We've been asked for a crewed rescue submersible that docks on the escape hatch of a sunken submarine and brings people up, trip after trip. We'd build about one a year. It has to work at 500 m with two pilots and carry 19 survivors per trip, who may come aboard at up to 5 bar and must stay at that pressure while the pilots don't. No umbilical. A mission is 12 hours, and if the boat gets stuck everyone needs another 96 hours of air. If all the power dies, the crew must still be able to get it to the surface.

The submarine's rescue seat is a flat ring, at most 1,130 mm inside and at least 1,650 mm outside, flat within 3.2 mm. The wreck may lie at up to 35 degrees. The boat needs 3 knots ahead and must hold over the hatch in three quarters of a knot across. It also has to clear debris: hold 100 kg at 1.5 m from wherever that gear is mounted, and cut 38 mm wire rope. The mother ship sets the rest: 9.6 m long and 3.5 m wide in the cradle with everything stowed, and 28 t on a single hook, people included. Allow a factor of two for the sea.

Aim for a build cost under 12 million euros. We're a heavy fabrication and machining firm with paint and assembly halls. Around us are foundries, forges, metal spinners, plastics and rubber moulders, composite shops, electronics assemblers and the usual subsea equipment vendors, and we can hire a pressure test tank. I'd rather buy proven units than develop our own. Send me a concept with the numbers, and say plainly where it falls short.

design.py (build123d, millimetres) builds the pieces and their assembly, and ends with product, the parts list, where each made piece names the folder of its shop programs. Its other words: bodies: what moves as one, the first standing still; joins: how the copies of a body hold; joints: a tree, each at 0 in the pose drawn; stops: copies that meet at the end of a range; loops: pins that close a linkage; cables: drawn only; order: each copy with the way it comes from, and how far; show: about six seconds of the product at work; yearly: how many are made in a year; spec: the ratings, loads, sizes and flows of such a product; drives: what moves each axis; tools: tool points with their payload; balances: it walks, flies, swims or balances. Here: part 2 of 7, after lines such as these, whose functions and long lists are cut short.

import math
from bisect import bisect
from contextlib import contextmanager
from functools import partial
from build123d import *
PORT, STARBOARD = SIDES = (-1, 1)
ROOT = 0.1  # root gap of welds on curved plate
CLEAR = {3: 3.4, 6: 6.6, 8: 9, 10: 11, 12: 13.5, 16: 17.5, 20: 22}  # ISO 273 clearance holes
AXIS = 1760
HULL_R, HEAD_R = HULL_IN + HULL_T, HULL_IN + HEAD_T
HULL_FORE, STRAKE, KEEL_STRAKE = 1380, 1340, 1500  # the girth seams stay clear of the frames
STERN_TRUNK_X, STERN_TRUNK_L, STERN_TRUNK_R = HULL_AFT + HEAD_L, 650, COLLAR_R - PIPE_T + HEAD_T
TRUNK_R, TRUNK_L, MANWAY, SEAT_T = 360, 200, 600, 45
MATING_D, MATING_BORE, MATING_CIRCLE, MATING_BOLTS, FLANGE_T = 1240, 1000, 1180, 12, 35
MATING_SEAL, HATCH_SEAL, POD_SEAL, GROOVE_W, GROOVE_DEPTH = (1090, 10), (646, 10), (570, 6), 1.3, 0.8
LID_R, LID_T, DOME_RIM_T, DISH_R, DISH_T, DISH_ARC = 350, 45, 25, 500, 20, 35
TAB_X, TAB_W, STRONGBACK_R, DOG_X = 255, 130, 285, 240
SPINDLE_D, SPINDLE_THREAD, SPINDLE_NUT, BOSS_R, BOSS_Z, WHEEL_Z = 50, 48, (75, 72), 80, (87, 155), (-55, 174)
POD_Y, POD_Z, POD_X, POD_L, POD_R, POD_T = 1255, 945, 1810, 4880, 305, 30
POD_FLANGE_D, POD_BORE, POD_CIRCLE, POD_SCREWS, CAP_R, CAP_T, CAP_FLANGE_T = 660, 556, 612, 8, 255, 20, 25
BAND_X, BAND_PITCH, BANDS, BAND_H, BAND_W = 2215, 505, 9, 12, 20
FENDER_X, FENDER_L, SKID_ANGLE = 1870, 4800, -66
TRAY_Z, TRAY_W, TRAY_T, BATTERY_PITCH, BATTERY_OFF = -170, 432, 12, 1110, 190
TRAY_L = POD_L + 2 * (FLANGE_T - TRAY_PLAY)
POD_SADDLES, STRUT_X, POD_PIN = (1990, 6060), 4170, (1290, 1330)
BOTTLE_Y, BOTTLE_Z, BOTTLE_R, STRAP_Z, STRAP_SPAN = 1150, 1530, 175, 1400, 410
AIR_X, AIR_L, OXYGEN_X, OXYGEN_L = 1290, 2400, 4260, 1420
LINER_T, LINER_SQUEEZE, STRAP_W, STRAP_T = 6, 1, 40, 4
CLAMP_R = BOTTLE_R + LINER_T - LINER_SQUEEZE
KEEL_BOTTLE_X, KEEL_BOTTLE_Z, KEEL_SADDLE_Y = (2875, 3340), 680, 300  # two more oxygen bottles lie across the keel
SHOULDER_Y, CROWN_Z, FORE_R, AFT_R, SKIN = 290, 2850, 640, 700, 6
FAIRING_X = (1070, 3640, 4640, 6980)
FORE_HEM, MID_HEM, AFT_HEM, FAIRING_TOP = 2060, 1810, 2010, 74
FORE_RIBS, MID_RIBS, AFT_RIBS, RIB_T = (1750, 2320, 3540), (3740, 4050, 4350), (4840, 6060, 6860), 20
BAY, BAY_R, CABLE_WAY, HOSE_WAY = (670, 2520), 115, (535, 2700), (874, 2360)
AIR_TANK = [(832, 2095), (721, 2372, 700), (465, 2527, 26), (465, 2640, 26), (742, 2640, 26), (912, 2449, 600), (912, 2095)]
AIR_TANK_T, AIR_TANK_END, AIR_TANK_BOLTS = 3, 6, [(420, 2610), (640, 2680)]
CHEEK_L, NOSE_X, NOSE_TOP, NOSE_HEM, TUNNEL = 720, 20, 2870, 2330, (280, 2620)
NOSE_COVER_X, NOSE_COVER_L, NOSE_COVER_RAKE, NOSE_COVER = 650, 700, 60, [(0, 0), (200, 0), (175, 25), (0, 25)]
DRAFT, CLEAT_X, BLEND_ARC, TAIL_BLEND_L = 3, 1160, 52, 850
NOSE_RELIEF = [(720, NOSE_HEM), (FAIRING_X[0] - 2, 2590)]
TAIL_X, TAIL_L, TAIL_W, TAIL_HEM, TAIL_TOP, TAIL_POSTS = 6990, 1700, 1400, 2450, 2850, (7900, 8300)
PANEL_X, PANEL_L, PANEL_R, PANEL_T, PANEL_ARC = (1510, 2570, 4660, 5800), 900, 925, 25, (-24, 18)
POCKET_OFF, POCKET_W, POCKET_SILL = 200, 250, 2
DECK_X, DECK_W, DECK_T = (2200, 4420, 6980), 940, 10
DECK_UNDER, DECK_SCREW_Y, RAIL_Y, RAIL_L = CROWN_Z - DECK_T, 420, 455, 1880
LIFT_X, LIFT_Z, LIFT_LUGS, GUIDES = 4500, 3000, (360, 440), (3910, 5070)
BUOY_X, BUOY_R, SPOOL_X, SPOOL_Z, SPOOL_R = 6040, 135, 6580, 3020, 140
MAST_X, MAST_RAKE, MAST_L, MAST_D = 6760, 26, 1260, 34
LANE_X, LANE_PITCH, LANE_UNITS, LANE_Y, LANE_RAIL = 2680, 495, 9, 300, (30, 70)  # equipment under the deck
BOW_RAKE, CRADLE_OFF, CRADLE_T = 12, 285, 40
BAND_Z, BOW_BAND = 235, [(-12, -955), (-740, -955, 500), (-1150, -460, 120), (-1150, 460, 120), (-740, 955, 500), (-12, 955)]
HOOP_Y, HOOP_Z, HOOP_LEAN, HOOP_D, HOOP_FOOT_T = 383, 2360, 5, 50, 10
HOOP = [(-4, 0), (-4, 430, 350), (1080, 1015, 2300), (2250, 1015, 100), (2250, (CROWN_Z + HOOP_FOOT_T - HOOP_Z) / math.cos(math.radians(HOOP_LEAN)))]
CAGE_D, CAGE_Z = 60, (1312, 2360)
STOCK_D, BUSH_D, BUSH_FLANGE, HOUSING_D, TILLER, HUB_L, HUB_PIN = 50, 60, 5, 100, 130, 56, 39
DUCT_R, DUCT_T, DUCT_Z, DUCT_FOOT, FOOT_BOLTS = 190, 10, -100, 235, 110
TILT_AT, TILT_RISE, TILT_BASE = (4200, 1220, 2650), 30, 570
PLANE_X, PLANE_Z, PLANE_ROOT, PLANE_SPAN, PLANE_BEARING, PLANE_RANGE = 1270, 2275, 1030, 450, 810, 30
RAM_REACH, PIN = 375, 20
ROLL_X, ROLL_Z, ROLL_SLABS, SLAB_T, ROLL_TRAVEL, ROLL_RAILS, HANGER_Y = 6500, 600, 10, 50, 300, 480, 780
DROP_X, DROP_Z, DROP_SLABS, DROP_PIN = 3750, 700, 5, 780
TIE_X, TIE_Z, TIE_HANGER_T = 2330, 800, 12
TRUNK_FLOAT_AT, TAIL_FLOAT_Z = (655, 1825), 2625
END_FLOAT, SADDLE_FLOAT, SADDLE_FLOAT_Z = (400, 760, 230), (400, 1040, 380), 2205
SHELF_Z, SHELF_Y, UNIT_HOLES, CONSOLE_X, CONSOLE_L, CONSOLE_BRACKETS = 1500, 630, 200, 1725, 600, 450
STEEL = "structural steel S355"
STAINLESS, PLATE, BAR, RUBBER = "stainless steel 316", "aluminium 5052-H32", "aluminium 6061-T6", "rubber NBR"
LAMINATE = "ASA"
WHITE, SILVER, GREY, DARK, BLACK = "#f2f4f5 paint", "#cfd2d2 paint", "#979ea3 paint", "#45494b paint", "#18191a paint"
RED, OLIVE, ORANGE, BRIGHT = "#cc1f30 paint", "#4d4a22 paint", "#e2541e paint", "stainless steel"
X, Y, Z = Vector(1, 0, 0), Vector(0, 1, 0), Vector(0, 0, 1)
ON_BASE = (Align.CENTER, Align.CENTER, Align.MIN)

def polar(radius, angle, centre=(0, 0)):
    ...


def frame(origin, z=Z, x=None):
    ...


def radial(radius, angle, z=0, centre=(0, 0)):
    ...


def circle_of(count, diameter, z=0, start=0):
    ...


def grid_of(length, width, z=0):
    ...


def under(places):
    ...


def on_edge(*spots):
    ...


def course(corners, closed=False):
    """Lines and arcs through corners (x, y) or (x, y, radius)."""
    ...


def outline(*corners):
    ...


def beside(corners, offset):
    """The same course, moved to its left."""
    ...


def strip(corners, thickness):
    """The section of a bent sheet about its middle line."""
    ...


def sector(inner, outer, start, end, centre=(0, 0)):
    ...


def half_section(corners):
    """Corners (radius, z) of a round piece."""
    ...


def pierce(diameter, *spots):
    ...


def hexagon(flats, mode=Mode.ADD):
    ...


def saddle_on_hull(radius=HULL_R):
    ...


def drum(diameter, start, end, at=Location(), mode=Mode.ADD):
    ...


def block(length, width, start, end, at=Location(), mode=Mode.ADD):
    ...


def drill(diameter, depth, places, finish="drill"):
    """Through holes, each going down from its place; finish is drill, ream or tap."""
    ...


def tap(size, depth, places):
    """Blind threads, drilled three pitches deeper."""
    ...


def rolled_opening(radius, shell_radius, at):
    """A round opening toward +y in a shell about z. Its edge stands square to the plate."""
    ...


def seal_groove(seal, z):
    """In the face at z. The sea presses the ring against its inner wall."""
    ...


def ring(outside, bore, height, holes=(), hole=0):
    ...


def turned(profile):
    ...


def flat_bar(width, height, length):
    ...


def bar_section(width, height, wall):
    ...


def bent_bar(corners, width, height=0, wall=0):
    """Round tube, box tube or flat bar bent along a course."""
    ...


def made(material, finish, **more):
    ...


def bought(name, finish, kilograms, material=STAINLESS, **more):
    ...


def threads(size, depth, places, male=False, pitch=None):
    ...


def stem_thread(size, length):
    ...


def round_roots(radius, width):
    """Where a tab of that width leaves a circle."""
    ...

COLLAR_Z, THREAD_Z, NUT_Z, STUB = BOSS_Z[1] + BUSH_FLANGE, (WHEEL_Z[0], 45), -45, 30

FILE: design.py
@bought("hexagon nut DIN6330 M48, weldable steel", GREY, 1.7, "steel", threads=threads(SPINDLE_THREAD, SPINDLE_NUT[1], [Pos(0, 0, SPINDLE_NUT[1])]))
def make_spindle_nut():
    with BuildPart() as part:
        with BuildSketch():
            hexagon(SPINDLE_NUT[0])
            pierce(SPINDLE_THREAD)
        extrude(amount=SPINDLE_NUT[1])
    return part.part


@made(STEEL, GREY)
def make_strongback():
    half = [(STRONGBACK_R, -100, 15), (STRONGBACK_R, -SEAT_T), (TAB_X - 10, -SEAT_T), (80, 35, 40)]
    with BuildPart() as part:
        extrude(outline(*half, *[(-x, *rest) for x, *rest in half[::-1]]), 10, both=True)
    return part.part


@bought("dished three-spoke handwheel 315, bore 30, cross drilled", RED, 1.6, BAR)
def make_handwheel():
    with BuildPart() as part:
        drum(54, 0, 70)
        revolve(half_section([(132, 86, 4), (157.5, 86, 12), (157.5, 114, 12), (132, 114, 4)]), Axis.Z)
        for angle in (50, 170, 290):
            drum(17, 18, 146, Pos(0, 0, 49) * Rot(0, 0, angle) * Rot(0, 69, 0))
        drum(STUB, 0, 70, mode=Mode.SUBTRACT)
        drum(10, -30, 30, radial(0, 0, STUB / 2), Mode.SUBTRACT)
    return part.part


@bought("flat three-spoke handwheel 160, bore 30, cross drilled", RED, 0.6, BAR)
def make_small_handwheel():
    """Under the tower hatch, between the pilots' heads."""
    with BuildPart() as part:
        drum(54, 0, STUB)
        revolve(half_section([(62, 8, 4), (80, 8, 8), (80, 28, 8), (62, 28, 4)]), Axis.Z)
        for angle in (30, 150, 270):
            drum(12, 20, 66, radial(0, angle, 18))
        drum(STUB, 0, STUB, mode=Mode.SUBTRACT)
        drum(10, -30, 30, radial(0, 0, STUB / 2), Mode.SUBTRACT)
        drum(11, 55, 85, radial(0, 0, STUB / 2), Mode.SUBTRACT)
    return part.part


# The dome is locked from inside: a dog on a stud turns over the rim's tab, and a knob under the seat draws it down.

@made(STAINLESS, BRIGHT)
def make_dog_sleeve():
    return ring(45, 21, DOME_RIM_T - 1)


DOG_LAND, DOG_RAMP = 12, 15


@made(STEEL, GREY)
def make_hatch_dog():
    """The ramps on its underside ride up onto the tab."""
    with BuildPart() as part:
        with BuildSketch():
            add(outline((-23, -23, 22), (55, -23, 15), (55, 23, 15), (-23, 23, 22)))
        extrude(amount=20)
        for side in SIDES:
            split(bisect_by=Plane(Y * side * DOG_LAND, z_dir=(0, *polar(1, 90 + side * DOG_RAMP))))
        drill(PIN, 20, [Pos(0, 0, 20)], "tap")
    return part.part


@bought("star knob DIN6336 100, tapped through M20", BLACK, 0.45, BAR, threads=threads(20, 48, [Pos(0, 0, 48)]))
def make_dog_knob():
    with BuildPart() as part:
        with BuildSketch(Plane.XY.offset(28)):
            Circle(50)
            pierce(26, *circle_of(7, 110))
        extrude(amount=20)
        drum(36, 0, 28)
        drum(20, 0, 48, mode=Mode.SUBTRACT)
    return part.part


# Battery pods: z runs along the pod from its middle, y is up

# They are of aluminium and weigh little in water, so that letting one go hardly heels the boat

POD_GLAND, POD_CONTROL_GLAND = (radial(POD_R, 90, POD_L / 2 - off) for off in (210, 320))


@made(BAR, WHITE)
def make_pod_tube():
    """51 MPa at 500 m, under half of what its welds bear. It needs no frames: it buckles at 210 bar."""
    with BuildPart() as part:
        with BuildSketch():
            Circle(POD_R)
            pierce(2 * (POD_R - POD_T))
        extrude(amount=POD_L / 2, both=True)
        drill(25, POD_T, [POD_GLAND, POD_CONTROL_GLAND])
    return part.part


POD_HOLES = circle_of(POD_SCREWS, POD_CIRCLE, start=22.5)


def pod_bore():
    """Its flat carries the battery tray."""
    pierce(POD_BORE)
    add(outline((-230, TRAY_Z), (-155, -255), (0, -300), (155, -255), (230, TRAY_Z)))
    round_roots(POD_BORE / 2, -2 * TRAY_Z)


@made(PLATE, BLACK)
def make_pod_flange():
    with BuildPart() as part:
        with BuildSketch():
            Circle(POD_FLANGE_D / 2)
            pod_bore()
        extrude(amount=FLANGE_T)
        seal_groove(POD_SEAL, FLANGE_T)
        tap(12, 21, [Pos(0, 0, FLANGE_T) * at for at in POD_HOLES])
        tap(10, 22, [frame((0, TRAY_Z, FLANGE_T / 2), Y)])
    return part.part


@made(PLATE, BLACK)
def make_cap_flange():
    return ring(POD_FLANGE_D, 2 * CAP_R - 20, CAP_FLANGE_T, POD_HOLES, CLEAR[12])


@made(PLATE, WHITE)
def make_pod_cap():
    with BuildPart() as part:
        revolve(Plane.XZ * sector(CAP_R, CAP_R + CAP_T, -90, 0), Axis.Z)
    return part.part


BAND_R, BAND_GAP, FENDER_T = POD_R + ROOT + BAND_H, 6, (8, 20)


@made(PLATE, SILVER)
def make_pod_band():
    """Open on its inboard side: it springs over the pipe, and is drawn tight for welding."""
    with BuildPart() as part:
        extrude(sector(BAND_R - BAND_H, BAND_R, 0, 360 - BAND_GAP), BAND_W, Z)
    return part.part


@made(PLATE, WHITE)
def make_fender_bar():
    return flat_bar(FENDER_T[0], 125, FENDER_L)


@made("rubber EPDM", "black rubber")
def make_fender():
    return flat_bar(FENDER_T[1], 95, FENDER_L - 20)


@made(PLATE, WHITE)
def make_skid_lug():
    with BuildPart() as part:
        with BuildSketch():
            add(outline((250, -25), (POD_R + 50, -25, 8), (POD_R + 50, 15, 8), (250, 60)))
            pierce(2 * POD_R + ROOT)
        extrude(amount=15, both=True)
    return part.part


BATTERIES = [Pos(BATTERY_PITCH * (k - 1.5) + BATTERY_OFF, 0, TRAY_T) for k in range(4)]  # aft, so that the pods' weight in water balances the drop weight's
BATTERY_HOLES, CONTACTOR, TRAY_HOLES = grid_of(1050, 0), Pos(-2220, 0, TRAY_T), grid_of(POD_L + FLANGE_T, 0, TRAY_T)
FOOT_HOLES = grid_of(UNIT_HOLES, 0)


@made(BAR, "aluminium")
def make_battery_tray():
    """Its edges lie in the tube's bore. It is fast aft and slides at its fork, as the sea chills and squeezes the tube."""
    with BuildPart() as part:
        with BuildSketch():
            Rectangle(TRAY_L, TRAY_W)
            with Locations((-TRAY_L / 2, 0)):
                SlotCenterToCenter(FLANGE_T, CLEAR[10], mode=Mode.SUBTRACT)
        extrude(amount=TRAY_T)
        drill(10, TRAY_T, [at * hole for at in BATTERIES for hole in BATTERY_HOLES] + [CONTACTOR * hole for hole in FOOT_HOLES], "tap")
        drill(CLEAR[10], TRAY_T, TRAY_HOLES[1:])
    return part.part


def cased_unit(length, width, height, holes=FOOT_HOLES, bolt=10):
    """A bought unit on a foot 10 thick, with two bolt holes along x."""
    with BuildPart() as part:
        with BuildSketch():
            RectangleRounded(length, width, 12)
        extrude(amount=height)
        block(2 * holes[-1].position.X + 36, min(width, 120), 0, 10)
        drill(CLEAR[bolt], 10, under(holes))
    return part.part


@bought("sodium nickel chloride battery 278 V 17 kWh, with heater, fuse and management", BRIGHT, 180)
def make_traction_battery():
    return cased_unit(1000, 380, 300, BATTERY_HOLES)


@bought("contactor and fuse box 300 V 250 A, 24 V coil, with 160 A fuses, leak detector and battery management gateway", GREY, 9)
def make_contactor_box():
    return cased_unit(150, 300, 200)


@made(STEEL, WHITE)
def make_pod_saddle():
    """The slot takes the lower rail of the stern cage."""
    with BuildPart() as part:
        with BuildSketch():
            add(outline((690, 1365), (690, 1165), (860, 1080, 60), (920, 900), (POD_Y, 900), (1380, 1200), (1380, 1275, 15), (1180, 1285, 100), (960, 1365, 60)))
            saddle_on_hull()
            pierce(2 * POD_R + 0.2, (POD_Y, POD_Z))
            with Locations((HOSE_WAY[0], CAGE_Z[0])):
                SlotOverall(92, CAGE_D + 2, mode=Mode.SUBTRACT)
        extrude(amount=RIB_T / 2, both=True)
    return part.part


STRUT_EDGE = [(960, 1795), (1345, 1385)]
RELEASE_HOLES = grid_of(110, 0)


def release_eye(at):
    drill(12, 20, [at * Pos(0, 0, 10) * hole for hole in RELEASE_HOLES], "tap")


@made(STEEL, GREY)
def make_strut_cheek():
    with BuildPart() as part:
        with BuildSketch():
            add(outline((800, 1795), *STRUT_EDGE, (1385, 1330, 20), (1350, 1275, 20), (1200, 1275, 30), (800, 1560)))
            saddle_on_hull()
            pierce(41, POD_PIN)
        extrude(amount=10, both=True)
        release_eye(Pos(*POD_PIN))
    return part.part


@made(STEEL, GREY)
def make_strut_back():
    return flat_bar(130, 12, 520)


@made(PLATE, GREY)
def make_pod_lug():
    y, z = POD_PIN[0] - POD_Y, POD_PIN[1] - POD_Z
    with BuildPart() as part:
        with BuildSketch():
            add(outline((y - 130, 220), (y + 110, 220), (y + 40, z + 48, 40), (y - 45, z + 48, 40)))
            pierce(2 * (POD_R + ROOT))
            pierce(41, (y, z))
        extrude(amount=12.5, both=True)
    return part.part


RELEASE = "hydraulic pin-pulling cylinder, pin 40, stroke 70, 200 bar, spring locked"


@bought(RELEASE, GREY, 4.5)
def make_release_barrel():
    with BuildPart() as part:
        drum(75, 0, 170)
        block(140, 50, 0, 15)
        drum(40.1, 0, 150, mode=Mode.SUBTRACT)
        drill(CLEAR[12], 15, under(RELEASE_HOLES))
    return part.part


@bought(RELEASE, "chrome", 1.4)
def make_release_pin():
    return turned([(0, -76), (17, -76), (20, -73), (20, 80), (0, 80)])


CLEVIS_WASHER_T = 2.5


@made("ASA", "white plastic")
def make_clevis_washer():
    """Dressed to suit after welding and painting, and bonded to its cheek: it leaves the lug 0.5 of float and keeps it off the steel"""
    return ring(90, 41, CLEVIS_WASHER_T)


# Gas bottles

def bottle(length, radius=BOTTLE_R):
    return turned([(0, 0), (radius, 0, radius), (radius, length, radius), (0, length)])


@bought("seamless steel air bottle 175 l, 300 bar, with valve", WHITE, 290, "steel", threads=threads(80, 40, [Pos(0, 0, AIR_L + 130)], True, 2))
def make_air_bottle():
    with BuildPart() as part:
        add(bottle(AIR_L))
        drum(80, AIR_L - 20, AIR_L + 130)
    return part.part


@bought("valve guard for a 350 mm gas bottle, M80 x 2", GREY, 14, "steel", threads=threads(80, 40, [Pos(0, 0, 130)], pitch=2))
def make_valve_guard():
    return turned([(176, -200), (180, -200), (180, 125), (175, 130), (40, 130), (40, 90), (55, 90), (55, 124), (176, 124)])


@bought("seamless steel oxygen bottle 100 l, 200 bar, with valve", WHITE, 140, "steel")
def make_oxygen_bottle():
    return bottle(OXYGEN_L)


@made(STEEL, DARK)
def make_bottle_saddle():
    with BuildPart() as part:
        with BuildSketch():
            add(outline((690, 1355), (690, 1195), (1100, 1290), (1380, 1330), (1380, STRAP_Z), (920, STRAP_Z), (890, 1355)))
            saddle_on_hull()
            pierce(2 * CLAMP_R, (BOTTLE_Y, BOTTLE_Z))
        extrude(amount=12.5, both=True)
        tap(10, 28, on_edge(*[(BOTTLE_Y + side * STRAP_SPAN / 2, STRAP_Z) for side in SIDES]))
    return part.part


def keel_saddle_blank():
    """About the axis of the oxygen bottle that is strapped up against it"""
    foot, top = BOTTLE_Z - STRAP_Z, AXIS - hull_seat(KEEL_SADDLE_Y, RIB_T)[0] - KEEL_BOTTLE_Z
    half = [(230, foot), (230, foot + 45), (130, top)]
    with BuildPart() as part:
        with BuildSketch():
            add(outline(*half, *[(-x, y) for x, y in half[::-1]]))
            pierce(2 * CLAMP_R)
        extrude(amount=RIB_T / 2, both=True)
    return part.part


@made(STEEL, DARK)
def make_keel_saddle():
    reach, angle = hull_seat(KEEL_SADDLE_Y, RIB_T)
    with BuildPart() as part:
        add(keel_saddle_blank())
        weld_bevels(AXIS - reach - KEEL_BOTTLE_Z, -1, RIB_T, angle)
        tap(10, 28, under(on_edge(*[(side * STRAP_SPAN / 2, BOTTLE_Z - STRAP_Z) for side in SIDES])))
    return part.part


@bought("endless rubber clamp liner 40 x 6 for a 350 mm gas bottle", "#d8dadb plastic", 0.32, "rubber EPDM")
def make_bottle_liner():
    """Stretched over the bottle. With 1.5 kN in each leg of its strap it holds 3.8 kN along the bottle; the air bottle asks 1.8 of three at 40 degrees."""
    return ring(2 * (BOTTLE_R + LINER_T), 2 * BOTTLE_R - LINER_SQUEEZE, STRAP_W)


STRAP_DRAW = 8  # the screws can draw the strap down by this much, for bottles of 346.5 to 353.5
STRAP_R, STRAP_RISE = CLAMP_R + STRAP_T / 2, BOTTLE_Z + CLAMP_R + STRAP_T / 2 - STRAP_Z - STRAP_DRAW
STRAP_HALF = [(STRAP_R, STRAP_RISE, STRAP_R), (STRAP_R, STRAP_T / 2, 1.5 * STRAP_T), (225, STRAP_T / 2)]
STRAP = [(-x, *rest) for x, *rest in STRAP_HALF[::-1]] + STRAP_HALF
STRAP_HOLES = on_edge((-STRAP_SPAN / 2, STRAP_T), (STRAP_SPAN / 2, STRAP_T))


@made(STAINLESS, WHITE)
def make_bottle_strap():
    with BuildPart() as part:
        extrude(strip(STRAP, STRAP_T), STRAP_W / 2, both=True)
        drill(CLEAR[10], STRAP_T, STRAP_HOLES)
    return part.part


# Roll trim and drop weight
# The centre of buoyancy stands 65 above that of gravity: 1,800 kg m. Water moved aft (1,500 kg m) pitches the boat 40 degrees bow up, and moved
# forward 14 bow down; the skirt is round, so it takes a steep seat heading uphill. The roll weight heels it 8 degrees, 12 with the water and 25 with
# the side thrusters
# With the drop weight gone 1,240 kg m are left, at 18 degrees bow up; with one pod too it heels 7 degrees; with both 1,070 kg m, at 11 degrees.

ROLL_TIES = grid_of(240, 0)
ROLL_RAM_HOLES, TRIM_BUSH_HOLES = grid_of(0, 56), grid_of(0, 92)
TRIM_BUSH = [(31.3, -25), (33.75, -25), (34.75, -24), (34.75, 0), (55, 0), (55, 11), (54, 12), (31.3, 12), (30.3, 11), (30.3, -24)]


@made(STEEL, GREY)
def make_rail_hanger():
    top = AXIS - math.sqrt(HULL_R ** 2 - HANGER_Y ** 2) - ROLL_Z
    with BuildPart() as part:
        with BuildSketch():
            add(outline((-320, -80, 40), (320, -80, 40), (320, top), (-320, top)))
            with Locations((0, 370)):
                RectangleRounded(440, 480, 80, mode=Mode.SUBTRACT)
        extrude(amount=10, both=True)
        drill(CLEAR[20], 20, grid_of(ROLL_RAILS, 0, 10))
        drill(CLEAR[12], 20, [Pos(0, 0, 10) * at for at in ROLL_RAM_HOLES])
    return part.part


@made(STAINLESS, BRIGHT)
def make_trim_rail():
    with BuildPart() as part:
        Cylinder(30, 2 * HANGER_Y)
        tap(20, 55, [Pos(0, 0, HANGER_Y), *under([Pos(0, 0, -HANGER_Y)])])
    return part.part


@made(STEEL, DARK)
def make_trim_slab():
    with BuildPart() as part:
        with BuildSketch():
            RectangleRounded(720, 340, 40)
            pierce(80, *grid_of(ROLL_RAILS, 0))
            pierce(110)
        extrude(amount=SLAB_T / 2, both=True)
        drill(CLEAR[20], SLAB_T, [Pos(0, 0, SLAB_T / 2) * at for at in ROLL_TIES])
    return part.part


@made(STEEL, DARK)
def make_trim_end_plate():
    """It carries two slide bushes, and takes the ram's rod."""
    return trim_plate(25)


@made(STEEL, DARK)
def make_trim_open_plate():
    return trim_plate(110)


def trim_plate(bore):
    with BuildPart() as part:
        with BuildSketch():
            RectangleRounded(640, 180, 30)
            pierce(70, *grid_of(ROLL_RAILS, 0))
            pierce(CLEAR[20], *ROLL_TIES)
            pierce(bore)
        extrude(amount=10, both=True)
        drill(8, 20, [rail * at for rail in grid_of(ROLL_RAILS, 0, 10) for at in TRIM_BUSH_HOLES], "tap")
    return part.part


@made("acetal (POM)", "white plastic")
def make_trim_bush():
    """Sea water takes 0.05 of its 0.6 of play."""
    with BuildPart() as part:
        revolve(half_section(TRIM_BUSH), Axis.Z)
        drill(CLEAR[8], 12, [Pos(0, 0, 12) * at for at in TRIM_BUSH_HOLES])
    return part.part


ROLL_RAM = "subsea hydraulic cylinder 63/36 x 600, 200 bar, with load-holding valves and stroke sensor"
ROLL_FACE = ROLL_SLABS * SLAB_T / 2


@bought(ROLL_RAM, GREY, 16, threads=threads(12, 28, under(ROLL_RAM_HOLES)))
def make_trim_ram_barrel():
    with BuildPart() as part:
        drum(80, 0, 715)
        drum(36.1, 40, 715, mode=Mode.SUBTRACT)
        tap(12, 28, under(ROLL_RAM_HOLES))
    return part.part


@bought(ROLL_RAM, "chrome", 7, threads=threads(20, 48, [Pos(0, 0, 48)], male=True))
def make_trim_ram_rod():
    tail = ROLL_TRAVEL + 40 - HANGER_Y - ROLL_FACE
    return turned([(0, tail), (18, tail), (18, 0), (10, 0), (10, 48), (0, 48)])


DROP_TIES = grid_of(0, 800)


@made(STEEL, DARK)
def make_drop_slab():
    with BuildPart() as part:
        with BuildSketch():
            RectangleRounded(280, 1160, 40)
        extrude(amount=SLAB_T)
        drill(CLEAR[20], SLAB_T, under(DROP_TIES))
    return part.part


@made(STEEL, DARK)
def make_drop_lug():
    with BuildPart() as part:
        with BuildSketch():
            add(outline((-110, DROP_Z), (110, DROP_Z), (40, DROP_PIN + 50, 40), (-40, DROP_PIN + 50, 40)))
            pierce(41, (0, DROP_PIN))
        extrude(amount=12.5, both=True)
    return part.part


@made(STEEL, DARK)
def make_drop_hanger():
    """Its two toes steady the weight."""
    with BuildPart() as part:
        with BuildSketch():
            add(outline((-300, DROP_Z), (-200, DROP_Z), (-170, DROP_Z + 30), (170, DROP_Z + 30), (200, DROP_Z), (300, DROP_Z), (300, 1000), (-300, 1000)))
            saddle_on_hull()
            pierce(41, (0, DROP_PIN))
        extrude(amount=10, both=True)
        release_eye(Pos(0, DROP_PIN))
    return part.part


TIES = [Pos(-90, 15), Pos(90, -75)]


@made(STEEL, WHITE)
def make_tie_hanger():
    reach, angle = hull_seat(HANGER_Y + TIE_HANGER_T / 2, TIE_HANGER_T)
    top = AXIS - reach - TIE_Z
    with BuildPart() as part:
        extrude(outline((-140, -40, 30), (140, -150, 30), (140, top), (-140, top)), TIE_HANGER_T / 2, both=True)
        weld_bevels(top, -1, TIE_HANGER_T, angle)
    return part.part


@made(STEEL, WHITE)
def make_cross_tie():
    return ring(50, 40, 2 * HANGER_Y)


# Fairings and their ribs

def shoulder(radius):
    return SHOULDER_Y, CROWN_Z - radius


def fairing_screws(radius, inset=0, z=0):
    return [radial(radius - inset, 64, z, shoulder(radius)), frame((SHOULDER_Y + radius - inset, 2110, z), X)]


BAY_HOLES = grid_of(110, 0)


def rib(radius, hose_way, holes):
    inside = radius - SKIN
    with BuildPart() as part:
        with BuildSketch():
            add(sector(100, inside, 0, 75, shoulder(radius)))
            add(outline((380, 2090), (SHOULDER_Y + inside, 2090), (SHOULDER_Y + inside, CROWN_Z - radius), (460, 2500), (460, DECK_UNDER), (380, DECK_UNDER)))
            saddle_on_hull()
            pierce(100, CABLE_WAY)
            pierce(CLEAR[16], *holes)
            with Locations(hose_way):
                SlotOverall(92, CAGE_D + 2, mode=Mode.SUBTRACT)
        extrude(amount=RIB_T / 2, both=True)
        tap(10, 20, fairing_screws(radius, SKIN))
        tap(10, 34, on_edge((DECK_SCREW_Y, DECK_UNDER)))
    return part.part


@made(STEEL, GREY)
def make_fore_rib():
    with BuildPart() as part:
        add(rib(FORE_R, (825, 2280), AIR_TANK_BOLTS))
        drum(200, -RIB_T, RIB_T, Pos(*BAY), Mode.SUBTRACT)
    return part.part


@made(STEEL, GREY)
def make_aft_rib():
    return rib(AFT_R, HOSE_WAY, [Pos(*BAY) * at for at in BAY_HOLES])


CHEEK_HOLES = [Pos(*polar(FORE_R - 70, angle, shoulder(FORE_R))) for angle in (35, 75)]


def bow_quadrant(radius, x):
    """A plate that fills the fairing over the bow head, with its after face at x."""
    with BuildPart() as part:
        with BuildSketch():
            add(sector(50, radius, 0, 89, shoulder(FORE_R)))
            saddle_on_hull(math.sqrt(HEAD_R ** 2 - (HULL_FORE - x) ** 2))
            pierce(60, CABLE_WAY)
        extrude(amount=RIB_T / 2, both=True)
    return part.part


@made(STEEL, GREY)
def make_bow_rib():
    with BuildPart() as part:
        add(bow_quadrant(FORE_R - SKIN - ROOT, FAIRING_X[0] + RIB_T))
        drill(CLEAR[10], RIB_T, [Pos(0, 0, RIB_T / 2) * at for at in CHEEK_HOLES])
    return part.part


@made(PLATE, WHITE)
def make_cheek_wall():
    with BuildPart() as part:
        add(bow_quadrant(FORE_R - SKIN - 1.45, FAIRING_X[0] + RIB_T))
        drill(10, RIB_T, [Pos(0, 0, RIB_T / 2) * at for at in CHEEK_HOLES], "tap")
    return part.part


def fairing(side, radius, hem, start, end, ribs):
    """Drawn on a station of that side, so that z is side * x. Neighbours keep a seam of 4."""
    y, z = shoulder(radius)
    with BuildPart() as part:
        with BuildSketch(Plane.XY.offset(side * (start + 2))):
            add(sector(radius - SKIN, radius, 0, FAIRING_TOP, (y, z)))
            add(outline((y + radius - SKIN, hem), (y + radius, hem), (y + radius, z), (y + radius - SKIN, z)))
        extrude(amount=side * (end - start - 4))
        drill(CLEAR[10], SKIN, [at for x in ribs for at in fairing_screws(radius, 0, side * x)])
    return part.part


def fairing_port(radius, hole, spot, z):
    y0, z0 = shoulder(radius)
    rolled_opening(hole / 2, radius - SKIN, Pos(y0, z0, z) * Rot(0, 0, math.degrees(math.atan2(spot[1] - z0, spot[0] - y0)) - 90))


def fore_fairing(side):
    with BuildPart() as part:
        add(fairing(side, FORE_R, FORE_HEM, *FAIRING_X[:2], FORE_RIBS))
        with Locations((SHOULDER_Y + FORE_R, FORE_HEM, side * FAIRING_X[0])):
            Box(50, 220, 820, mode=Mode.SUBTRACT)
        fairing_port(FORE_R, HOUSING_D + 16, (SHOULDER_Y + FORE_R - SKIN, PLANE_Z), side * PLANE_X)
    return part.part


def mid_fairing(side):
    with BuildPart() as part:
        add(fairing(side, AFT_R, MID_HEM, *FAIRING_X[1:3], MID_RIBS[::2]))
        fairing_port(AFT_R, 165, polar(-358, TILT_RISE, TILT_AT[1:]), side * TILT_AT[0])
    return part.part


def aft_fairing(side):
    """The upper rail of the stern cage passes through its slot."""
    with BuildPart() as part:
        add(fairing(side, AFT_R, AFT_HEM, *FAIRING_X[2:], AFT_RIBS))
        extrude(Pos(0, 0, side * 6192) * sector(AFT_R - 50, AFT_R + 50, 14.6, 20.6, shoulder(AFT_R)), 75, both=True, mode=Mode.SUBTRACT)
    return part.part


@made(LAMINATE, WHITE)
def make_port_fore_fairing():
    return fore_fairing(PORT)


@made(LAMINATE, WHITE)
def make_starboard_fore_fairing():
    return fore_fairing(STARBOARD)


@made(LAMINATE, WHITE)
def make_port_mid_fairing():
    return mid_fairing(PORT)


@made(LAMINATE, WHITE)
def make_starboard_mid_fairing():
    return mid_fairing(STARBOARD)


@made(LAMINATE, WHITE)
def make_port_aft_fairing():
    return aft_fairing(PORT)


@made(LAMINATE, WHITE)
def make_starboard_aft_fairing():
    return aft_fairing(STARBOARD)


@made(LAMINATE, WHITE)
def make_fairing_step():
    """Closes the step from the fore fairing out to the wider one amidships."""
    inner, outer = SHOULDER_Y + FORE_R - 20, SHOULDER_Y + AFT_R - SKIN - 0.15
    with BuildPart() as part:
        with BuildSketch():
            add(sector(inner - SHOULDER_Y, outer - SHOULDER_Y, 0, FAIRING_TOP - 2, shoulder(AFT_R)))
            add(outline((inner, MID_HEM), (outer, MID_HEM), (outer, CROWN_Z - AFT_R), (inner, CROWN_Z - AFT_R)))
        extrude(amount=10, both=True)
    return part.part


def fairing_edge(radius, offset=0):
    """The line and arc of a fairing's outside, from the lowest hem to the crown."""
    y, z = shoulder(radius)
    return [(y + radius + offset, MID_HEM), (y + radius + offset, z + radius + offset, radius + offset), (y - 10, z + radius + offset)]


BLEND_L, BLEND_TOP = AFT_R - FORE_R - 4, round(polar(AFT_R, BLEND_ARC, shoulder(AFT_R))[1])


def fairing_blend(side):
    """Lies on the fore fairing, and rises at 45 degrees to the one amidships."""
    slope = [(AFT_R - 80, 0), (AFT_R, 0), (AFT_R, -side * 2), (AFT_R - BLEND_L + 2, -side * BLEND_L), (AFT_R - 80, -side * BLEND_L)]
    section = Pos(*shoulder(AFT_R)) * half_section(slope)
    with BuildPart() as part:
        revolve(section, Axis((*shoulder(AFT_R), 0), Z), FAIRING_TOP)
        extrude(section, CROWN_Z - AFT_R - MID_HEM, -Y)
        extrude(outline(*fairing_edge(FORE_R, ROOT), (0, MID_HEM)), BLEND_L, both=True, mode=Mode.SUBTRACT)
        split(bisect_by=Plane.XZ.offset(-BLEND_TOP))
    return part.part


@made(LAMINATE, WHITE)
def make_port_fairing_blend():
    return fairing_blend(PORT)


@made(LAMINATE, WHITE)
def make_starboard_fairing_blend():
    return fairing_blend(STARBOARD)


@made("PA12", SILVER)
def make_fairlead():
    """On the fore fairing's upper edge, for a swimmer's hand line."""
    with BuildPart() as part:
        with BuildSketch() as section:
            add(sector(FORE_R + ROOT, FORE_R + 45, FAIRING_TOP - 5, FAIRING_TOP, shoulder(FORE_R)))
            fillet(section.vertices().sort_by_distance((*shoulder(FORE_R), 0))[2:], 6)
            pierce(20, polar(FORE_R + 24, FAIRING_TOP - 2.5, shoulder(FORE_R)))
        extrude(amount=35, both=True)
    return part.part


def ogive(inset):
    """Half section of the bow cheek about x. It leaves the fairing with 3 degrees of draft."""
    back = 40
    radius = (FORE_R ** 2 + (CHEEK_L + back) ** 2 - back ** 2) / (2 * FORE_R)
    with BuildSketch() as section:
        with Locations((-back, FORE_R - radius)):
            Circle(math.hypot(radius, back) - inset)
        with Locations((-back / 2, 0)):
            Rectangle(1000, 1000, align=Align.MIN, mode=Mode.INTERSECT)
    return section.sketch


@made(LAMINATE, WHITE)
def make_bow_cheek():
    with BuildPart() as part:
        with BuildSketch():
            add(ogive(0))
            add(ogive(SKIN), mode=Mode.SUBTRACT)
            split(bisect_by=Plane.YZ)
        revolve(axis=Axis.X, revolution_arc=90)
    return part.part


def drafted_tray(plan, depth, edge, inset, below=0):
    """A solid with 3 degrees of draft on a plan whose first and last corner lie beyond the trim; inset gives its inside."""
    with BuildPart() as part:
        extrude(Pos(0, 0, -below) * outline(*beside(plan, inset - below * math.tan(math.radians(DRAFT)))), depth + below - inset)
        draft(part.faces().filter_by(Axis.Z, reverse=True), Plane.XY.offset(-below), DRAFT)
        back = Vector(*plan[0][:2]) + Vector(*plan[-1][:2])
        fillet(part.edges().group_by(Axis.Z)[-1].sort_by(lambda e: (e.center() - back / 2).length)[1:], edge - inset)
    return part.part


NOSE_PLAN = [(FAIRING_X[0] + 330, NOSE_TOP), (NOSE_X, NOSE_TOP, 230), (NOSE_X, NOSE_HEM - 90, 80), (FAIRING_X[0] + 330, NOSE_HEM - 90)]
NOSE_FORM = (NOSE_PLAN, SHOULDER_Y - 0.25, 35)


@made(LAMINATE, WHITE)
def make_port_nose():
    with BuildPart() as part:
        add(drafted_tray(*NOSE_FORM, 0))
        add(drafted_tray(*NOSE_FORM, SKIN, 10), mode=Mode.SUBTRACT)
        with BuildSketch():
            add(outline((0, NOSE_HEM), *NOSE_RELIEF, (NOSE_RELIEF[1][0], NOSE_TOP + 50), (0, NOSE_TOP + 50)))
            pierce(2 * DUCT_R, TUNNEL)
        extrude(amount=SHOULDER_Y + 50, mode=Mode.INTERSECT)
    return part.part


@made(LAMINATE, WHITE)
def make_starboard_nose():
    with BuildPart() as part:
        add(make_port_nose())
        mirror(about=Plane.XY, mode=Mode.REPLACE)
    return part.part


@made(LAMINATE, WHITE)
def make_nose_cover():
    """One half of the raised cover on the nose."""
    with BuildPart() as part:
        extrude(outline(*NOSE_COVER), NOSE_COVER_L / 2, both=True)
        for end in SIDES:
            split(bisect_by=Plane(Z * end * NOSE_COVER_L / 2, z_dir=(0, *polar(1, -end * (90 + NOSE_COVER_RAKE)))))
    return part.part


TUNNEL_L = 170


@made(LAMINATE, WHITE)
def make_tunnel_liner():
    return ring(2 * (DUCT_R + SKIN), 2 * DUCT_R, TUNNEL_L)


TAIL_PLAN = [(-80, -TAIL_W / 2), (TAIL_L - 300, -TAIL_W / 2, 250), (TAIL_L, -200, 600), (TAIL_L, 200, 600), (TAIL_L - 300, TAIL_W / 2, 250), (-80, TAIL_W / 2)]
TAIL_FORM = (TAIL_PLAN, TAIL_TOP - TAIL_HEM, 40)
TAIL_SCREW_Y = 300
TAIL_HOLES = [Pos(x - TAIL_X, side * TAIL_SCREW_Y, TAIL_TOP - TAIL_HEM) for x in TAIL_POSTS for side in SIDES]


@made(LAMINATE, WHITE)
def make_tail_cover():
    with BuildPart() as part:
        add(drafted_tray(*TAIL_FORM, 0))
        add(drafted_tray(*TAIL_FORM, SKIN, 10), mode=Mode.SUBTRACT)
        split(bisect_by=Plane.YZ)
        drill(CLEAR[10], SKIN, TAIL_HOLES)
    return part.part


TAIL_BLEND_CORNER = (Rot(0, 0, -DRAFT) * Pos(TAIL_W / 2 - SHOULDER_Y, TAIL_HEM - CROWN_Z + AFT_R)).position


def tail_ogive(inset):
    """The aft fairing's round about z, run out to the tail cover's hem."""
    fall = AFT_R - TAIL_BLEND_CORNER.length
    radius = (TAIL_BLEND_L ** 2 + fall ** 2) / (2 * fall)
    with BuildPart() as part:
        with BuildSketch(Plane.XZ):
            with Locations((AFT_R - radius, 0)):
                Circle(radius - inset)
            add(outline((0, -100), (AFT_R + 1, -100), (AFT_R + 1, TAIL_BLEND_L + 100), (0, TAIL_BLEND_L + 100)), mode=Mode.INTERSECT)
        revolve(axis=Axis.Z, revolution_arc=90)
    return part.part


@made(LAMINATE, WHITE)
def make_starboard_tail_blend():
    with BuildPart() as part:
        add(tail_ogive(0))
        add(tail_ogive(SKIN), mode=Mode.SUBTRACT)
        with Locations(TAIL_BLEND_CORNER):
            Box(AFT_R, AFT_R, TAIL_BLEND_L - 50, align=Align.MIN, mode=Mode.INTERSECT)
    return part.part


@made(LAMINATE, WHITE)
def make_port_tail_blend():
    with BuildPart() as part:
        add(make_starboard_tail_blend())
        mirror(about=Plane.XY, mode=Mode.REPLACE)
    return part.part


@made(STEEL, GREY)
def make_tail_post():
    top = TAIL_TOP - SKIN
    with BuildPart() as part:
        with BuildSketch():
            add(outline((-200, 2100), (200, 2100), (350, top), (-350, top)))
            add(outline((-160, 2340, 40), (160, 2340, 40), (250, top - 80, 40), (-250, top - 80, 40)), mode=Mode.SUBTRACT)
            saddle_on_hull(STERN_TRUNK_R)
            pierce(CLEAR[16], *[(at.position.Y, TAIL_FLOAT_Z) for at in TAIL_RODS], *[(at.position.Y, SADDLE_FLOAT_Z + at.position.X) for at in SADDLE_RODS])
        extrude(amount=RIB_T / 2, both=True)
        tap(10, 20, on_edge((-TAIL_SCREW_Y, top), (TAIL_SCREW_Y, top)))
    return part.part


def panel_fixings(radius):
    return [radial(radius, angle, z) for angle, z in ((12, -400), (12, 400), (-3, 0))]

def side_panel(hand):
    with BuildPart() as part:
        extrude(sector(PANEL_R, PANEL_R + PANEL_T, *PANEL_ARC), PANEL_L / 2, both=True)
        extrude(Pos(0, 0, hand * POCKET_OFF) * sector(HULL_R, 1000, POCKET_SILL, 30), POCKET_W / 2 + 0.1, both=True, mode=Mode.SUBTRACT)
        drill(CLEAR[10], PANEL_T, panel_fixings(PANEL_R + PANEL_T))
    return part.part


@made(LAMINATE, "#aab0b5 paint")
def make_left_side_panel():
    return side_panel(1)


@made(LAMINATE, "#aab0b5 paint")
def make_right_side_panel():
    return side_panel(-1)


@made("PA12", WHITE)
def make_step_pocket():
    with BuildPart() as part:
        extrude(sector(HULL_R + 4, PANEL_R + PANEL_T, POCKET_SILL + 0.01, PANEL_ARC[1]), POCKET_W / 2, both=True)
        extrude(sector(HULL_R + 9, 1000, POCKET_SILL + 0.6, 30), POCKET_W / 2 - 8, both=True, mode=Mode.SUBTRACT)
        extrude(sector(HULL_R + 6, PANEL_R + 10, 13, 16.5), 18, both=True)
    return part.part


PANEL_BOSS_H = PANEL_R - HULL_R - 2 * ROOT


@made(STEEL, DARK)
def make_panel_boss():
    with BuildPart() as part:
        Cylinder(20, PANEL_BOSS_H, align=ON_BASE)
        tap(10, 20, [Pos(0, 0, PANEL_BOSS_H)])
    return part.part


# Deck and deck gear

GUIDE_HOLES, MAST_HOLES = grid_of(0, 330), grid_of(0, 140)
DECK_SCREWS = [Pos(x, side * DECK_SCREW_Y) for x in (*FORE_RIBS[1:], MID_RIBS[1], *AFT_RIBS) for side in SIDES]
BUOY_HOLES, BUOY_HOSE, TETHER_HOLE = grid_of(400, 0), (BUOY_X - 95, -150), (MAST_X - 7, 0)
DECK_THREADS = [Pos(x, 0) * at for x, holes in ((GUIDES[0], GUIDE_HOLES), (GUIDES[1], GUIDE_HOLES), (BUOY_X, BUOY_HOLES), (MAST_X, MAST_HOLES)) for at in holes]


def deck(start, end):
    with BuildPart() as part:
        with BuildSketch():
            with Locations(((start + end) / 2, 0)):
                RectangleRounded(end - start - 4, DECK_W, 10)
            with Locations((LIFT_X + 40, -DECK_W / 2), (LIFT_X + 40, DECK_W / 2)):
                RectangleRounded(550, 260, 15, mode=Mode.SUBTRACT)
            with Locations((DECK_X[0], 0)):
                RectangleRounded(300, 700, 30, mode=Mode.SUBTRACT)
        extrude(amount=-DECK_T)
        drill(CLEAR[10], DECK_T, [at for at in DECK_SCREWS if start < at.position.X < end])
        drill(10, DECK_T, [at for at in DECK_THREADS if start < at.position.X < end], "tap")
    return part.part


@made(PLATE, WHITE)
def make_fore_deck():
    return deck(*DECK_X[:2])


@made(PLATE, WHITE)
def make_aft_deck():
    with BuildPart() as part:
        add(deck(*DECK_X[1:]))
        drill(24, DECK_T, [Pos(*BUOY_HOSE), Pos(*TETHER_HOLE)])
    return part.part


@made("rubber EPDM", "black rubber")
def make_deck_tread():
    return flat_bar(80, 720, 3)


@made(BAR, DARK)
def make_deck_rail():
    return ring(20, 0, RAIL_L)


@made(BAR, WHITE)
def make_rail_block():
    with BuildPart() as part:
        Box(70, 30, 50, align=ON_BASE)
        drill(20.2, 70, [frame((35, 0, 30), X)], "ream")
    return part.part


def hull_seat(y, thickness):
    """How far from the axis' level an upright plate at y ends, and the angle of the bevel on which it lies against the hull."""
    slope = math.asin((y - thickness / 4) / HULL_R)
    return HULL_R * math.cos(slope), min(60, round(90 - math.degrees(slope), 1))


def weld_bevels(level, inward, thickness, angle):
    """A quarter of the thickness off each side of the edge at y = level."""
    rise, run = polar(1, angle)
    for side in SIDES:
        split(bisect_by=Plane((0, level, side * thickness / 4), z_dir=(0, inward * run, -side * rise)))


LIFT_LUG_T, RUNNER_LUG_T = 25, 30


def lift_lug(y):
    reach, angle = hull_seat(y, LIFT_LUG_T)
    foot = AXIS + reach - LIFT_Z
    with BuildPart() as part:
        with BuildSketch():
            add(outline((-120, foot), (280, foot), (280, -135), (110, -80, 60), (0, 170, 70), (-210, -90, 20), (-210, -140), (-120, -140)))
            pierce(70 + 3 * ROOT)
        extrude(amount=LIFT_LUG_T / 2, both=True)
        weld_bevels(foot, 1, LIFT_LUG_T, angle)
    return part.part


@made(STEEL, GREY)
def make_inner_lift_lug():
    return lift_lug(LIFT_LUGS[0])


@made(STEEL, GREY)
def make_outer_lift_lug():
    return lift_lug(LIFT_LUGS[1])


LIFT_BEAM, LIFT_BEAM_DROP = (150, 170, 20), 29


@made(STEEL, GREY)
def make_lift_beam():
    """The ship's hook takes the whole boat by it."""
    with BuildPart() as part:
        with BuildSketch():
            bar_section(*LIFT_BEAM)
        extrude(amount=LIFT_LUGS[0] - 12.5, both=True)
        drill(25, LIFT_BEAM[2], [frame((-LIFT_BEAM[0] / 2, 0, 0), -X)])
    return part.part


LIFT_PIN_L = 930


@made(STEEL, SILVER)
def make_lift_pin():
    return ring(70, 0, LIFT_PIN_L)


GUIDE = [(-190, 3), (-125, 3, 12), (-125, 265, 125), (125, 265, 125), (125, 3, 12), (190, 3)]


@made(STAINLESS, GREY)
def make_lift_guide():
    with BuildPart() as part:
        extrude(strip(GUIDE, 6), 145, both=True)
        with BuildSketch(Plane.YZ):
            with Locations((85, -65), (85, 65)):
                Circle(36)
        extrude(amount=200, both=True, mode=Mode.SUBTRACT)
        drill(CLEAR[10], 6, on_edge(*[(at.position.Y, 6) for at in GUIDE_HOLES]))
    return part.part


@bought("hydraulic buoy latch with line reel, 200 bar", BLACK, 12, threads=threads(16, 30, [Pos(50, 0, 70)]))
def make_buoy_latch():
    with BuildPart() as part:
        add(cased_unit(340, 200, 70, BUOY_HOLES))
        tap(16, 30, [Pos(50, 0, 70)])
    return part.part


@bought("deep-water marker float 270 mm, M16 stem", "#ff9d55 paint", 4.2, "ABS", threads=threads(16, 25, [Pos()], male=True))
def make_emergency_buoy():
    with BuildPart() as part:
        with Locations((0, 0, BUOY_R + 8)):
            Sphere(BUOY_R)
        drum(50, 0, 20)
        drum(16, -25, 0)
    return part.part


SPOOL_L = 480


@made(BAR, GREY)
def make_tether_tube():
    return ring(2 * SPOOL_R, 2 * SPOOL_R - 24, SPOOL_L)


@made(PLATE, GREY)
def make_tube_chock():
    with BuildPart() as part:
        with BuildSketch():
            add(outline((-90, CROWN_Z - SPOOL_Z), (90, CROWN_Z - SPOOL_Z), (70, -80), (-70, -80)))
            pierce(2 * (SPOOL_R + ROOT))
        extrude(amount=6, both=True)
    return part.part


MAST_AT = Pos(0, 0, 10) * Rot(0, MAST_RAKE, 0)


@made(STAINLESS, BRIGHT)
def make_mast_foot():
    with BuildPart() as part:
        with BuildSketch():
            RectangleRounded(80, 180, 15)
            pierce(CLEAR[10], *MAST_HOLES)
            pierce(22)
        extrude(amount=10)
    return part.part


@made(STAINLESS, BRIGHT)
def make_mast():
    with BuildPart() as part:
        with BuildSketch(Plane.XY.offset(MAST_L)):
            Circle(MAST_D / 2)
            pierce(MAST_D - 10)
        extrude(amount=-MAST_L - 20)
        split(bisect_by=Plane.XY.rotated((0, -MAST_RAKE, 0)))
    return part.part


@bought("deep-water cable float 170 x 260, bore 34", ORANGE, 2.4, "ABS")
def make_mast_float():
    return turned([(MAST_D / 2 + 0.1, 0), (85, 0, 15), (85, 260, 15), (MAST_D / 2 + 0.1, 260)])


LANE_HOLES = grid_of(2 * LANE_Y, 0)


@made(STEEL, GREY)
def make_equipment_rail():
    with BuildPart() as part:
        block(LANE_PITCH * (LANE_UNITS - 1) + 240, LANE_RAIL[0], -LANE_RAIL[1], 0)
        tap(12, 28, [Pos(LANE_PITCH * (k - (LANE_UNITS - 1) / 2), 0) for k in range(LANE_UNITS)])
    return part.part


@bought("syntactic foam block 660 x 480 x 150, 1,000 m grade", SILVER, 19, "ABS")
def make_buoyancy_block():
    with BuildPart() as part:
        Box(660, 480, 150, align=ON_BASE)
        drill(CLEAR[12], 150, under(LANE_HOLES))
    return part.part


@bought("oil-filled valve pack, 12 stations, 24 V solenoids, 200 bar, with through ports and RS-485 sensor inputs", DARK, 55, BAR)
def make_valve_pack():
    return cased_unit(520, 300, 150, LANE_HOLES, 12)


@bought("oil-filled subsea junction box 300 V 400 A, with fuses, insulation monitor, control terminals and 24 V 60 A converter", GREY, 45, BAR)
def make_junction_box():
    return cased_unit(520, 300, 140, LANE_HOLES, 12)


COMPRESSOR_W = 220


@bought("subsea oxygen-clean dump compressor 200 l/min to 60 bar, hydraulic, with pressure switch, bypass and outlet check valves", GREY, 40)
def make_dump_compressor():
    """Puts the masks' breath and the chamber's exhaust overboard at depth"""
    return cased_unit(520, COMPRESSOR_W, 150, LANE_HOLES, 12)


def bay_length(ribs):
    return ribs[1] - ribs[0] - RIB_T


PACK_L = bay_length(AFT_RIBS)
PACK_HOLES = under(BAY_HOLES) + [Pos(0, 0, PACK_L) * at for at in BAY_HOLES]


def bay_unit(steps, holes):
    """A round unit whose end face, z = 0, is bolted to a rib."""
    with BuildPart() as part:
        revolve(half_section([(0, 0), *steps, (0, steps[-1][1])]), Axis.Z)
        tap(16, 38, holes)
    return part.part


@bought("subsea hydraulic power pack 278 V 15 kW, 200 bar, 40 l/min, with 24 V starter, reservoir and relief valve", DARK, 150, threads=threads(16, 38, PACK_HOLES))
def make_power_pack():
    return bay_unit([(BAY_R, 0), (BAY_R, 540), (85, 540), (85, 660), (BAY_R - 10, 660), (BAY_R - 10, PACK_L)], PACK_HOLES)


@bought("subsea motor drive pod 278 V 25 kW, with RS-485 speed input, 24 V enable and temperature switch", GREY, 60, threads=threads(16, 38, under(BAY_HOLES)))
def make_motor_drive():
    return bay_unit([(BAY_R, 0), (BAY_R, 40), (100, 40), (100, 650), (BAY_R, 650), (BAY_R, 690)], under(BAY_HOLES))


@bought("spring-loaded oil compensator 12 l, with level switch", WHITE, 24, BAR, threads=threads(16, 38, under(BAY_HOLES)))
def make_oil_compensator():
    return bay_unit([(100, 0), (100, 200), (BAY_R, 200), (BAY_R, 240), (100, 240), (100, 450, 60)], under(BAY_HOLES))


AIR_PORT = frame((610, AIR_TANK[3][1] + AIR_TANK_T / 2, 0), Y, X)
AIR_BAYS = {"Fore air tank": FORE_RIBS[:2], "Air tank": FORE_RIBS[1:]}  # 417 l in all, 1,820 ahead of the centre of buoyancy


def air_tank(ribs):
    """Fills a bay between hull and fairing. It is blown and vented through the valve on top, and is open to the sea underneath."""
    with BuildPart() as part:
        extrude(strip(AIR_TANK, AIR_TANK_T), bay_length(ribs) / 2 - AIR_TANK_END, both=True)
        drill(25, AIR_TANK_T, [AIR_PORT])
    return part.part


@made(PLATE, WHITE)
def make_fore_air_tank():
    return air_tank(AIR_BAYS["Fore air tank"])


@made(PLATE, WHITE)
def make_air_tank():
    return air_tank(AIR_BAYS["Air tank"])


@made(PLATE, WHITE)
def make_air_tank_end():
    with BuildPart() as part:
        with BuildSketch():
            add(outline(*beside(AIR_TANK, 5)))
            for spot, angle in zip(AIR_TANK_BOLTS, (0, -90)):
                with Locations(polar(40, angle, spot)):
                    SlotCenterToCenter(80, 56, rotation=angle)
            pierce(CLEAR[16], *AIR_TANK_BOLTS)
        extrude(amount=AIR_TANK_END / 2, both=True)
    return part.part


# The aft air tank holds 185 l between the tail posts, 3,630 behind the centre of buoyancy: blown with the others, it keeps the boat level

AFT_TANK_L, AFT_TANK_W, AFT_TANK_H = bay_length(TAIL_POSTS) - 2 * AIR_TANK_END, 1270, 395
AFT_TANK = [(-AFT_TANK_W / 2, -AFT_TANK_H / 2), (-AFT_TANK_W / 2, AFT_TANK_H / 2, 26), (AFT_TANK_W / 2, AFT_TANK_H / 2, 26), (AFT_TANK_W / 2, -AFT_TANK_H / 2)]
AFT_TANK_PORTS = [Pos(side * 480, AFT_TANK_H / 2 - 40, AIR_TANK_END) for side in SIDES]


@made(PLATE, WHITE)
def make_aft_air_tank():
    with BuildPart() as part:
        extrude(strip(AFT_TANK, AIR_TANK_T), AFT_TANK_L)
    return part.part


@made(PLATE, WHITE)
def make_aft_tank_front():
    with BuildPart() as part:
        with BuildSketch():
            add(outline(*beside(AFT_TANK, 5)))
            pierce(CLEAR[16], *[Rot(0, 0, 90) * rod for rod in TAIL_RODS])
        extrude(amount=AIR_TANK_END)
    return part.part


@made(PLATE, WHITE)
def make_aft_tank_back():
    with BuildPart() as part:
        add(make_aft_tank_front())
        drill(25, AIR_TANK_END, AFT_TANK_PORTS)
    return part.part


@made(BAR, WHITE)
def make_aft_tank_sleeve():
    """Takes a tie rod through the tank."""
    return ring(30, 20, AFT_TANK_L)


# Guards and bow gear

CRADLE_AT = Pos(HULL_FORE, 0, AXIS) * Rot(0, BOW_RAKE, 0) * Pos(-CRADLE_OFF - CRADLE_T, 0, 0)
BAND_FOOT_HOLES = grid_of(0, 80)
BAND_FOOT = (900, BAND_Z - 60)


@made(STEEL, WHITE)
def make_bow_cradle():
    with BuildPart() as part:
        with BuildSketch():
            add(outline((-975, 330), (-975, -330, 400), (-480, -930, 300), (480, -930, 300), (975, -330, 400), (975, 330)))
            pierce(2 * (math.sqrt(HEAD_R ** 2 - CRADLE_OFF ** 2) + ROOT))
        extrude(amount=CRADLE_T)
        drill(16, CRADLE_T, under([Pos(side * BAND_FOOT[0], BAND_FOOT[1]) * at for side in SIDES for at in BAND_FOOT_HOLES]), "tap")
    return part.part


@made(STEEL, DARK)
def make_band_foot():
    with BuildPart() as part:
        with BuildSketch():
            add(outline((-35, -120, 25), (80, -60, 25), (80, 112, 10), (40, 112), (40, 70, 10), (-35, 70, 10)))
            pierce(CLEAR[16], *BAND_FOOT_HOLES)
        extrude(amount=6, both=True)
    return part.part


BAND_AT, BAND_PATH = CRADLE_AT * Pos(0, 0, BAND_Z), course(BOW_BAND)
LAMPS = [Pos(spot.X, side * spot.Y, 45) * Rot(0, 0, -side * 35) for side in SIDES for spot in (BAND_PATH[6] @ 0.25, BAND_PATH[7] @ 0.25)]
BAND_NOSE = (BAND_AT * Pos(BOW_BAND[2][0], 0, 45)).position
RUNGS = [course(HOOP)[run] @ part for run, part in ((2, 0.66), (3, 0.15), (4, 1))]
CUTTER_HOLES = grid_of(0, 110)
CUTTER_AT = frame((BOW_BAND[2][0] - 10, 0, 0), -X, Z)


@made(STEEL, DARK)
def make_bow_band():
    with BuildPart() as part:
        add(bent_bar(BOW_BAND, 20, 90))
        tap(10, 20, LAMPS)
        drill(CLEAR[12], 20, [CUTTER_AT * at for at in CUTTER_HOLES])
    return part.part


@made(STEEL, DARK)
def make_hoop_block():
    """Its underside is sawn to the band's rake."""
    with BuildPart() as part:
        block(60, 60, -30, HOOP_Z - BAND_NOSE.Z)
        split(bisect_by=Plane.XY.rotated((0, BOW_RAKE, 0)))
    return part.part


@made(STEEL, RED)
def make_bow_hoop():
    return bent_bar(HOOP, HOOP_D, wall=5)


def rung_reach(spot):
    return HOOP_Y + spot.Y * math.sin(math.radians(HOOP_LEAN)) - HOOP_D / 2 / math.cos(math.radians(HOOP_LEAN))


def rung(spot):
    """Its ends are mitred to the lean of the hoops."""
    with BuildPart() as part:
        with BuildSketch():
            Circle(20)
            pierce(32)
        extrude(amount=rung_reach(spot) + 20, both=True)
        for side in SIDES:
            split(bisect_by=Plane(Z * side * rung_reach(spot), z_dir=(0, *polar(1, side * (HOOP_LEAN - 90)))))
    return part.part


@made(STEEL, RED)
def make_lower_rung():
    return rung(RUNGS[0])


@made(STEEL, RED)
def make_upper_rung():
    return rung(RUNGS[1])


@made(STEEL, RED)
def make_top_rung():
    return rung(RUNGS[2])


@made(STEEL, RED)
def make_hoop_foot():
    with BuildPart() as part:
        with BuildSketch():
            add(outline((-110, -42, 20), (24, -42, 20), (24, 42, 20), (-110, 42, 20)))
            pierce(CLEAR[10])
        extrude(amount=10)
    return part.part


LAMP_YOKE = [(-93, 135), (-93, 3, 12), (93, 3, 12), (93, 135)]
LAMP_Z = 112
LAMP_PIVOTS = [frame((0, side * 90, 0), Y * side) for side in SIDES]
LAMP = "subsea LED floodlight 24 V 80 W"


@made(STAINLESS, DARK)
def make_lamp_yoke():
    with BuildPart() as part:
        extrude(strip(LAMP_YOKE, 6), 18, both=True)
        drill(CLEAR[10], 6, on_edge((0, 6)) + [frame((side * 96, LAMP_Z, 0), X * side) for side in SIDES])
    return part.part


@bought(LAMP, RED, 3.6, BAR, threads=threads(10, 18, LAMP_PIVOTS))
def make_lamp_body():
    with BuildPart() as part:
        revolve(half_section([(0, -120), (55, -120, 20), (85, -40, 40), (85, 80), (76, 80), (76, 66), (0, 66)]), Axis.Z)
        drum(30, -90, 90, Rot(90, 0, 0))
        tap(10, 18, LAMP_PIVOTS)
    return part.part


@bought(LAMP, "#b8801a plastic", 0.5, "glass")
def make_lamp_lens():
    return turned([(0, 66), (76, 66), (76, 78), (50, 86), (0, 86)])


@bought("clamping knob 50 with stud M10 x 20", BLACK, 0.06, BAR, threads=stem_thread(10, 20))
def make_lamp_knob():
    with BuildPart() as part:
        with BuildSketch(Plane.XY.offset(20)):
            Circle(25)
            pierce(13, *circle_of(7, 55))
        extrude(amount=12)
        drum(18, 0, 20)
        drum(10, -20, 0)
    return part.part
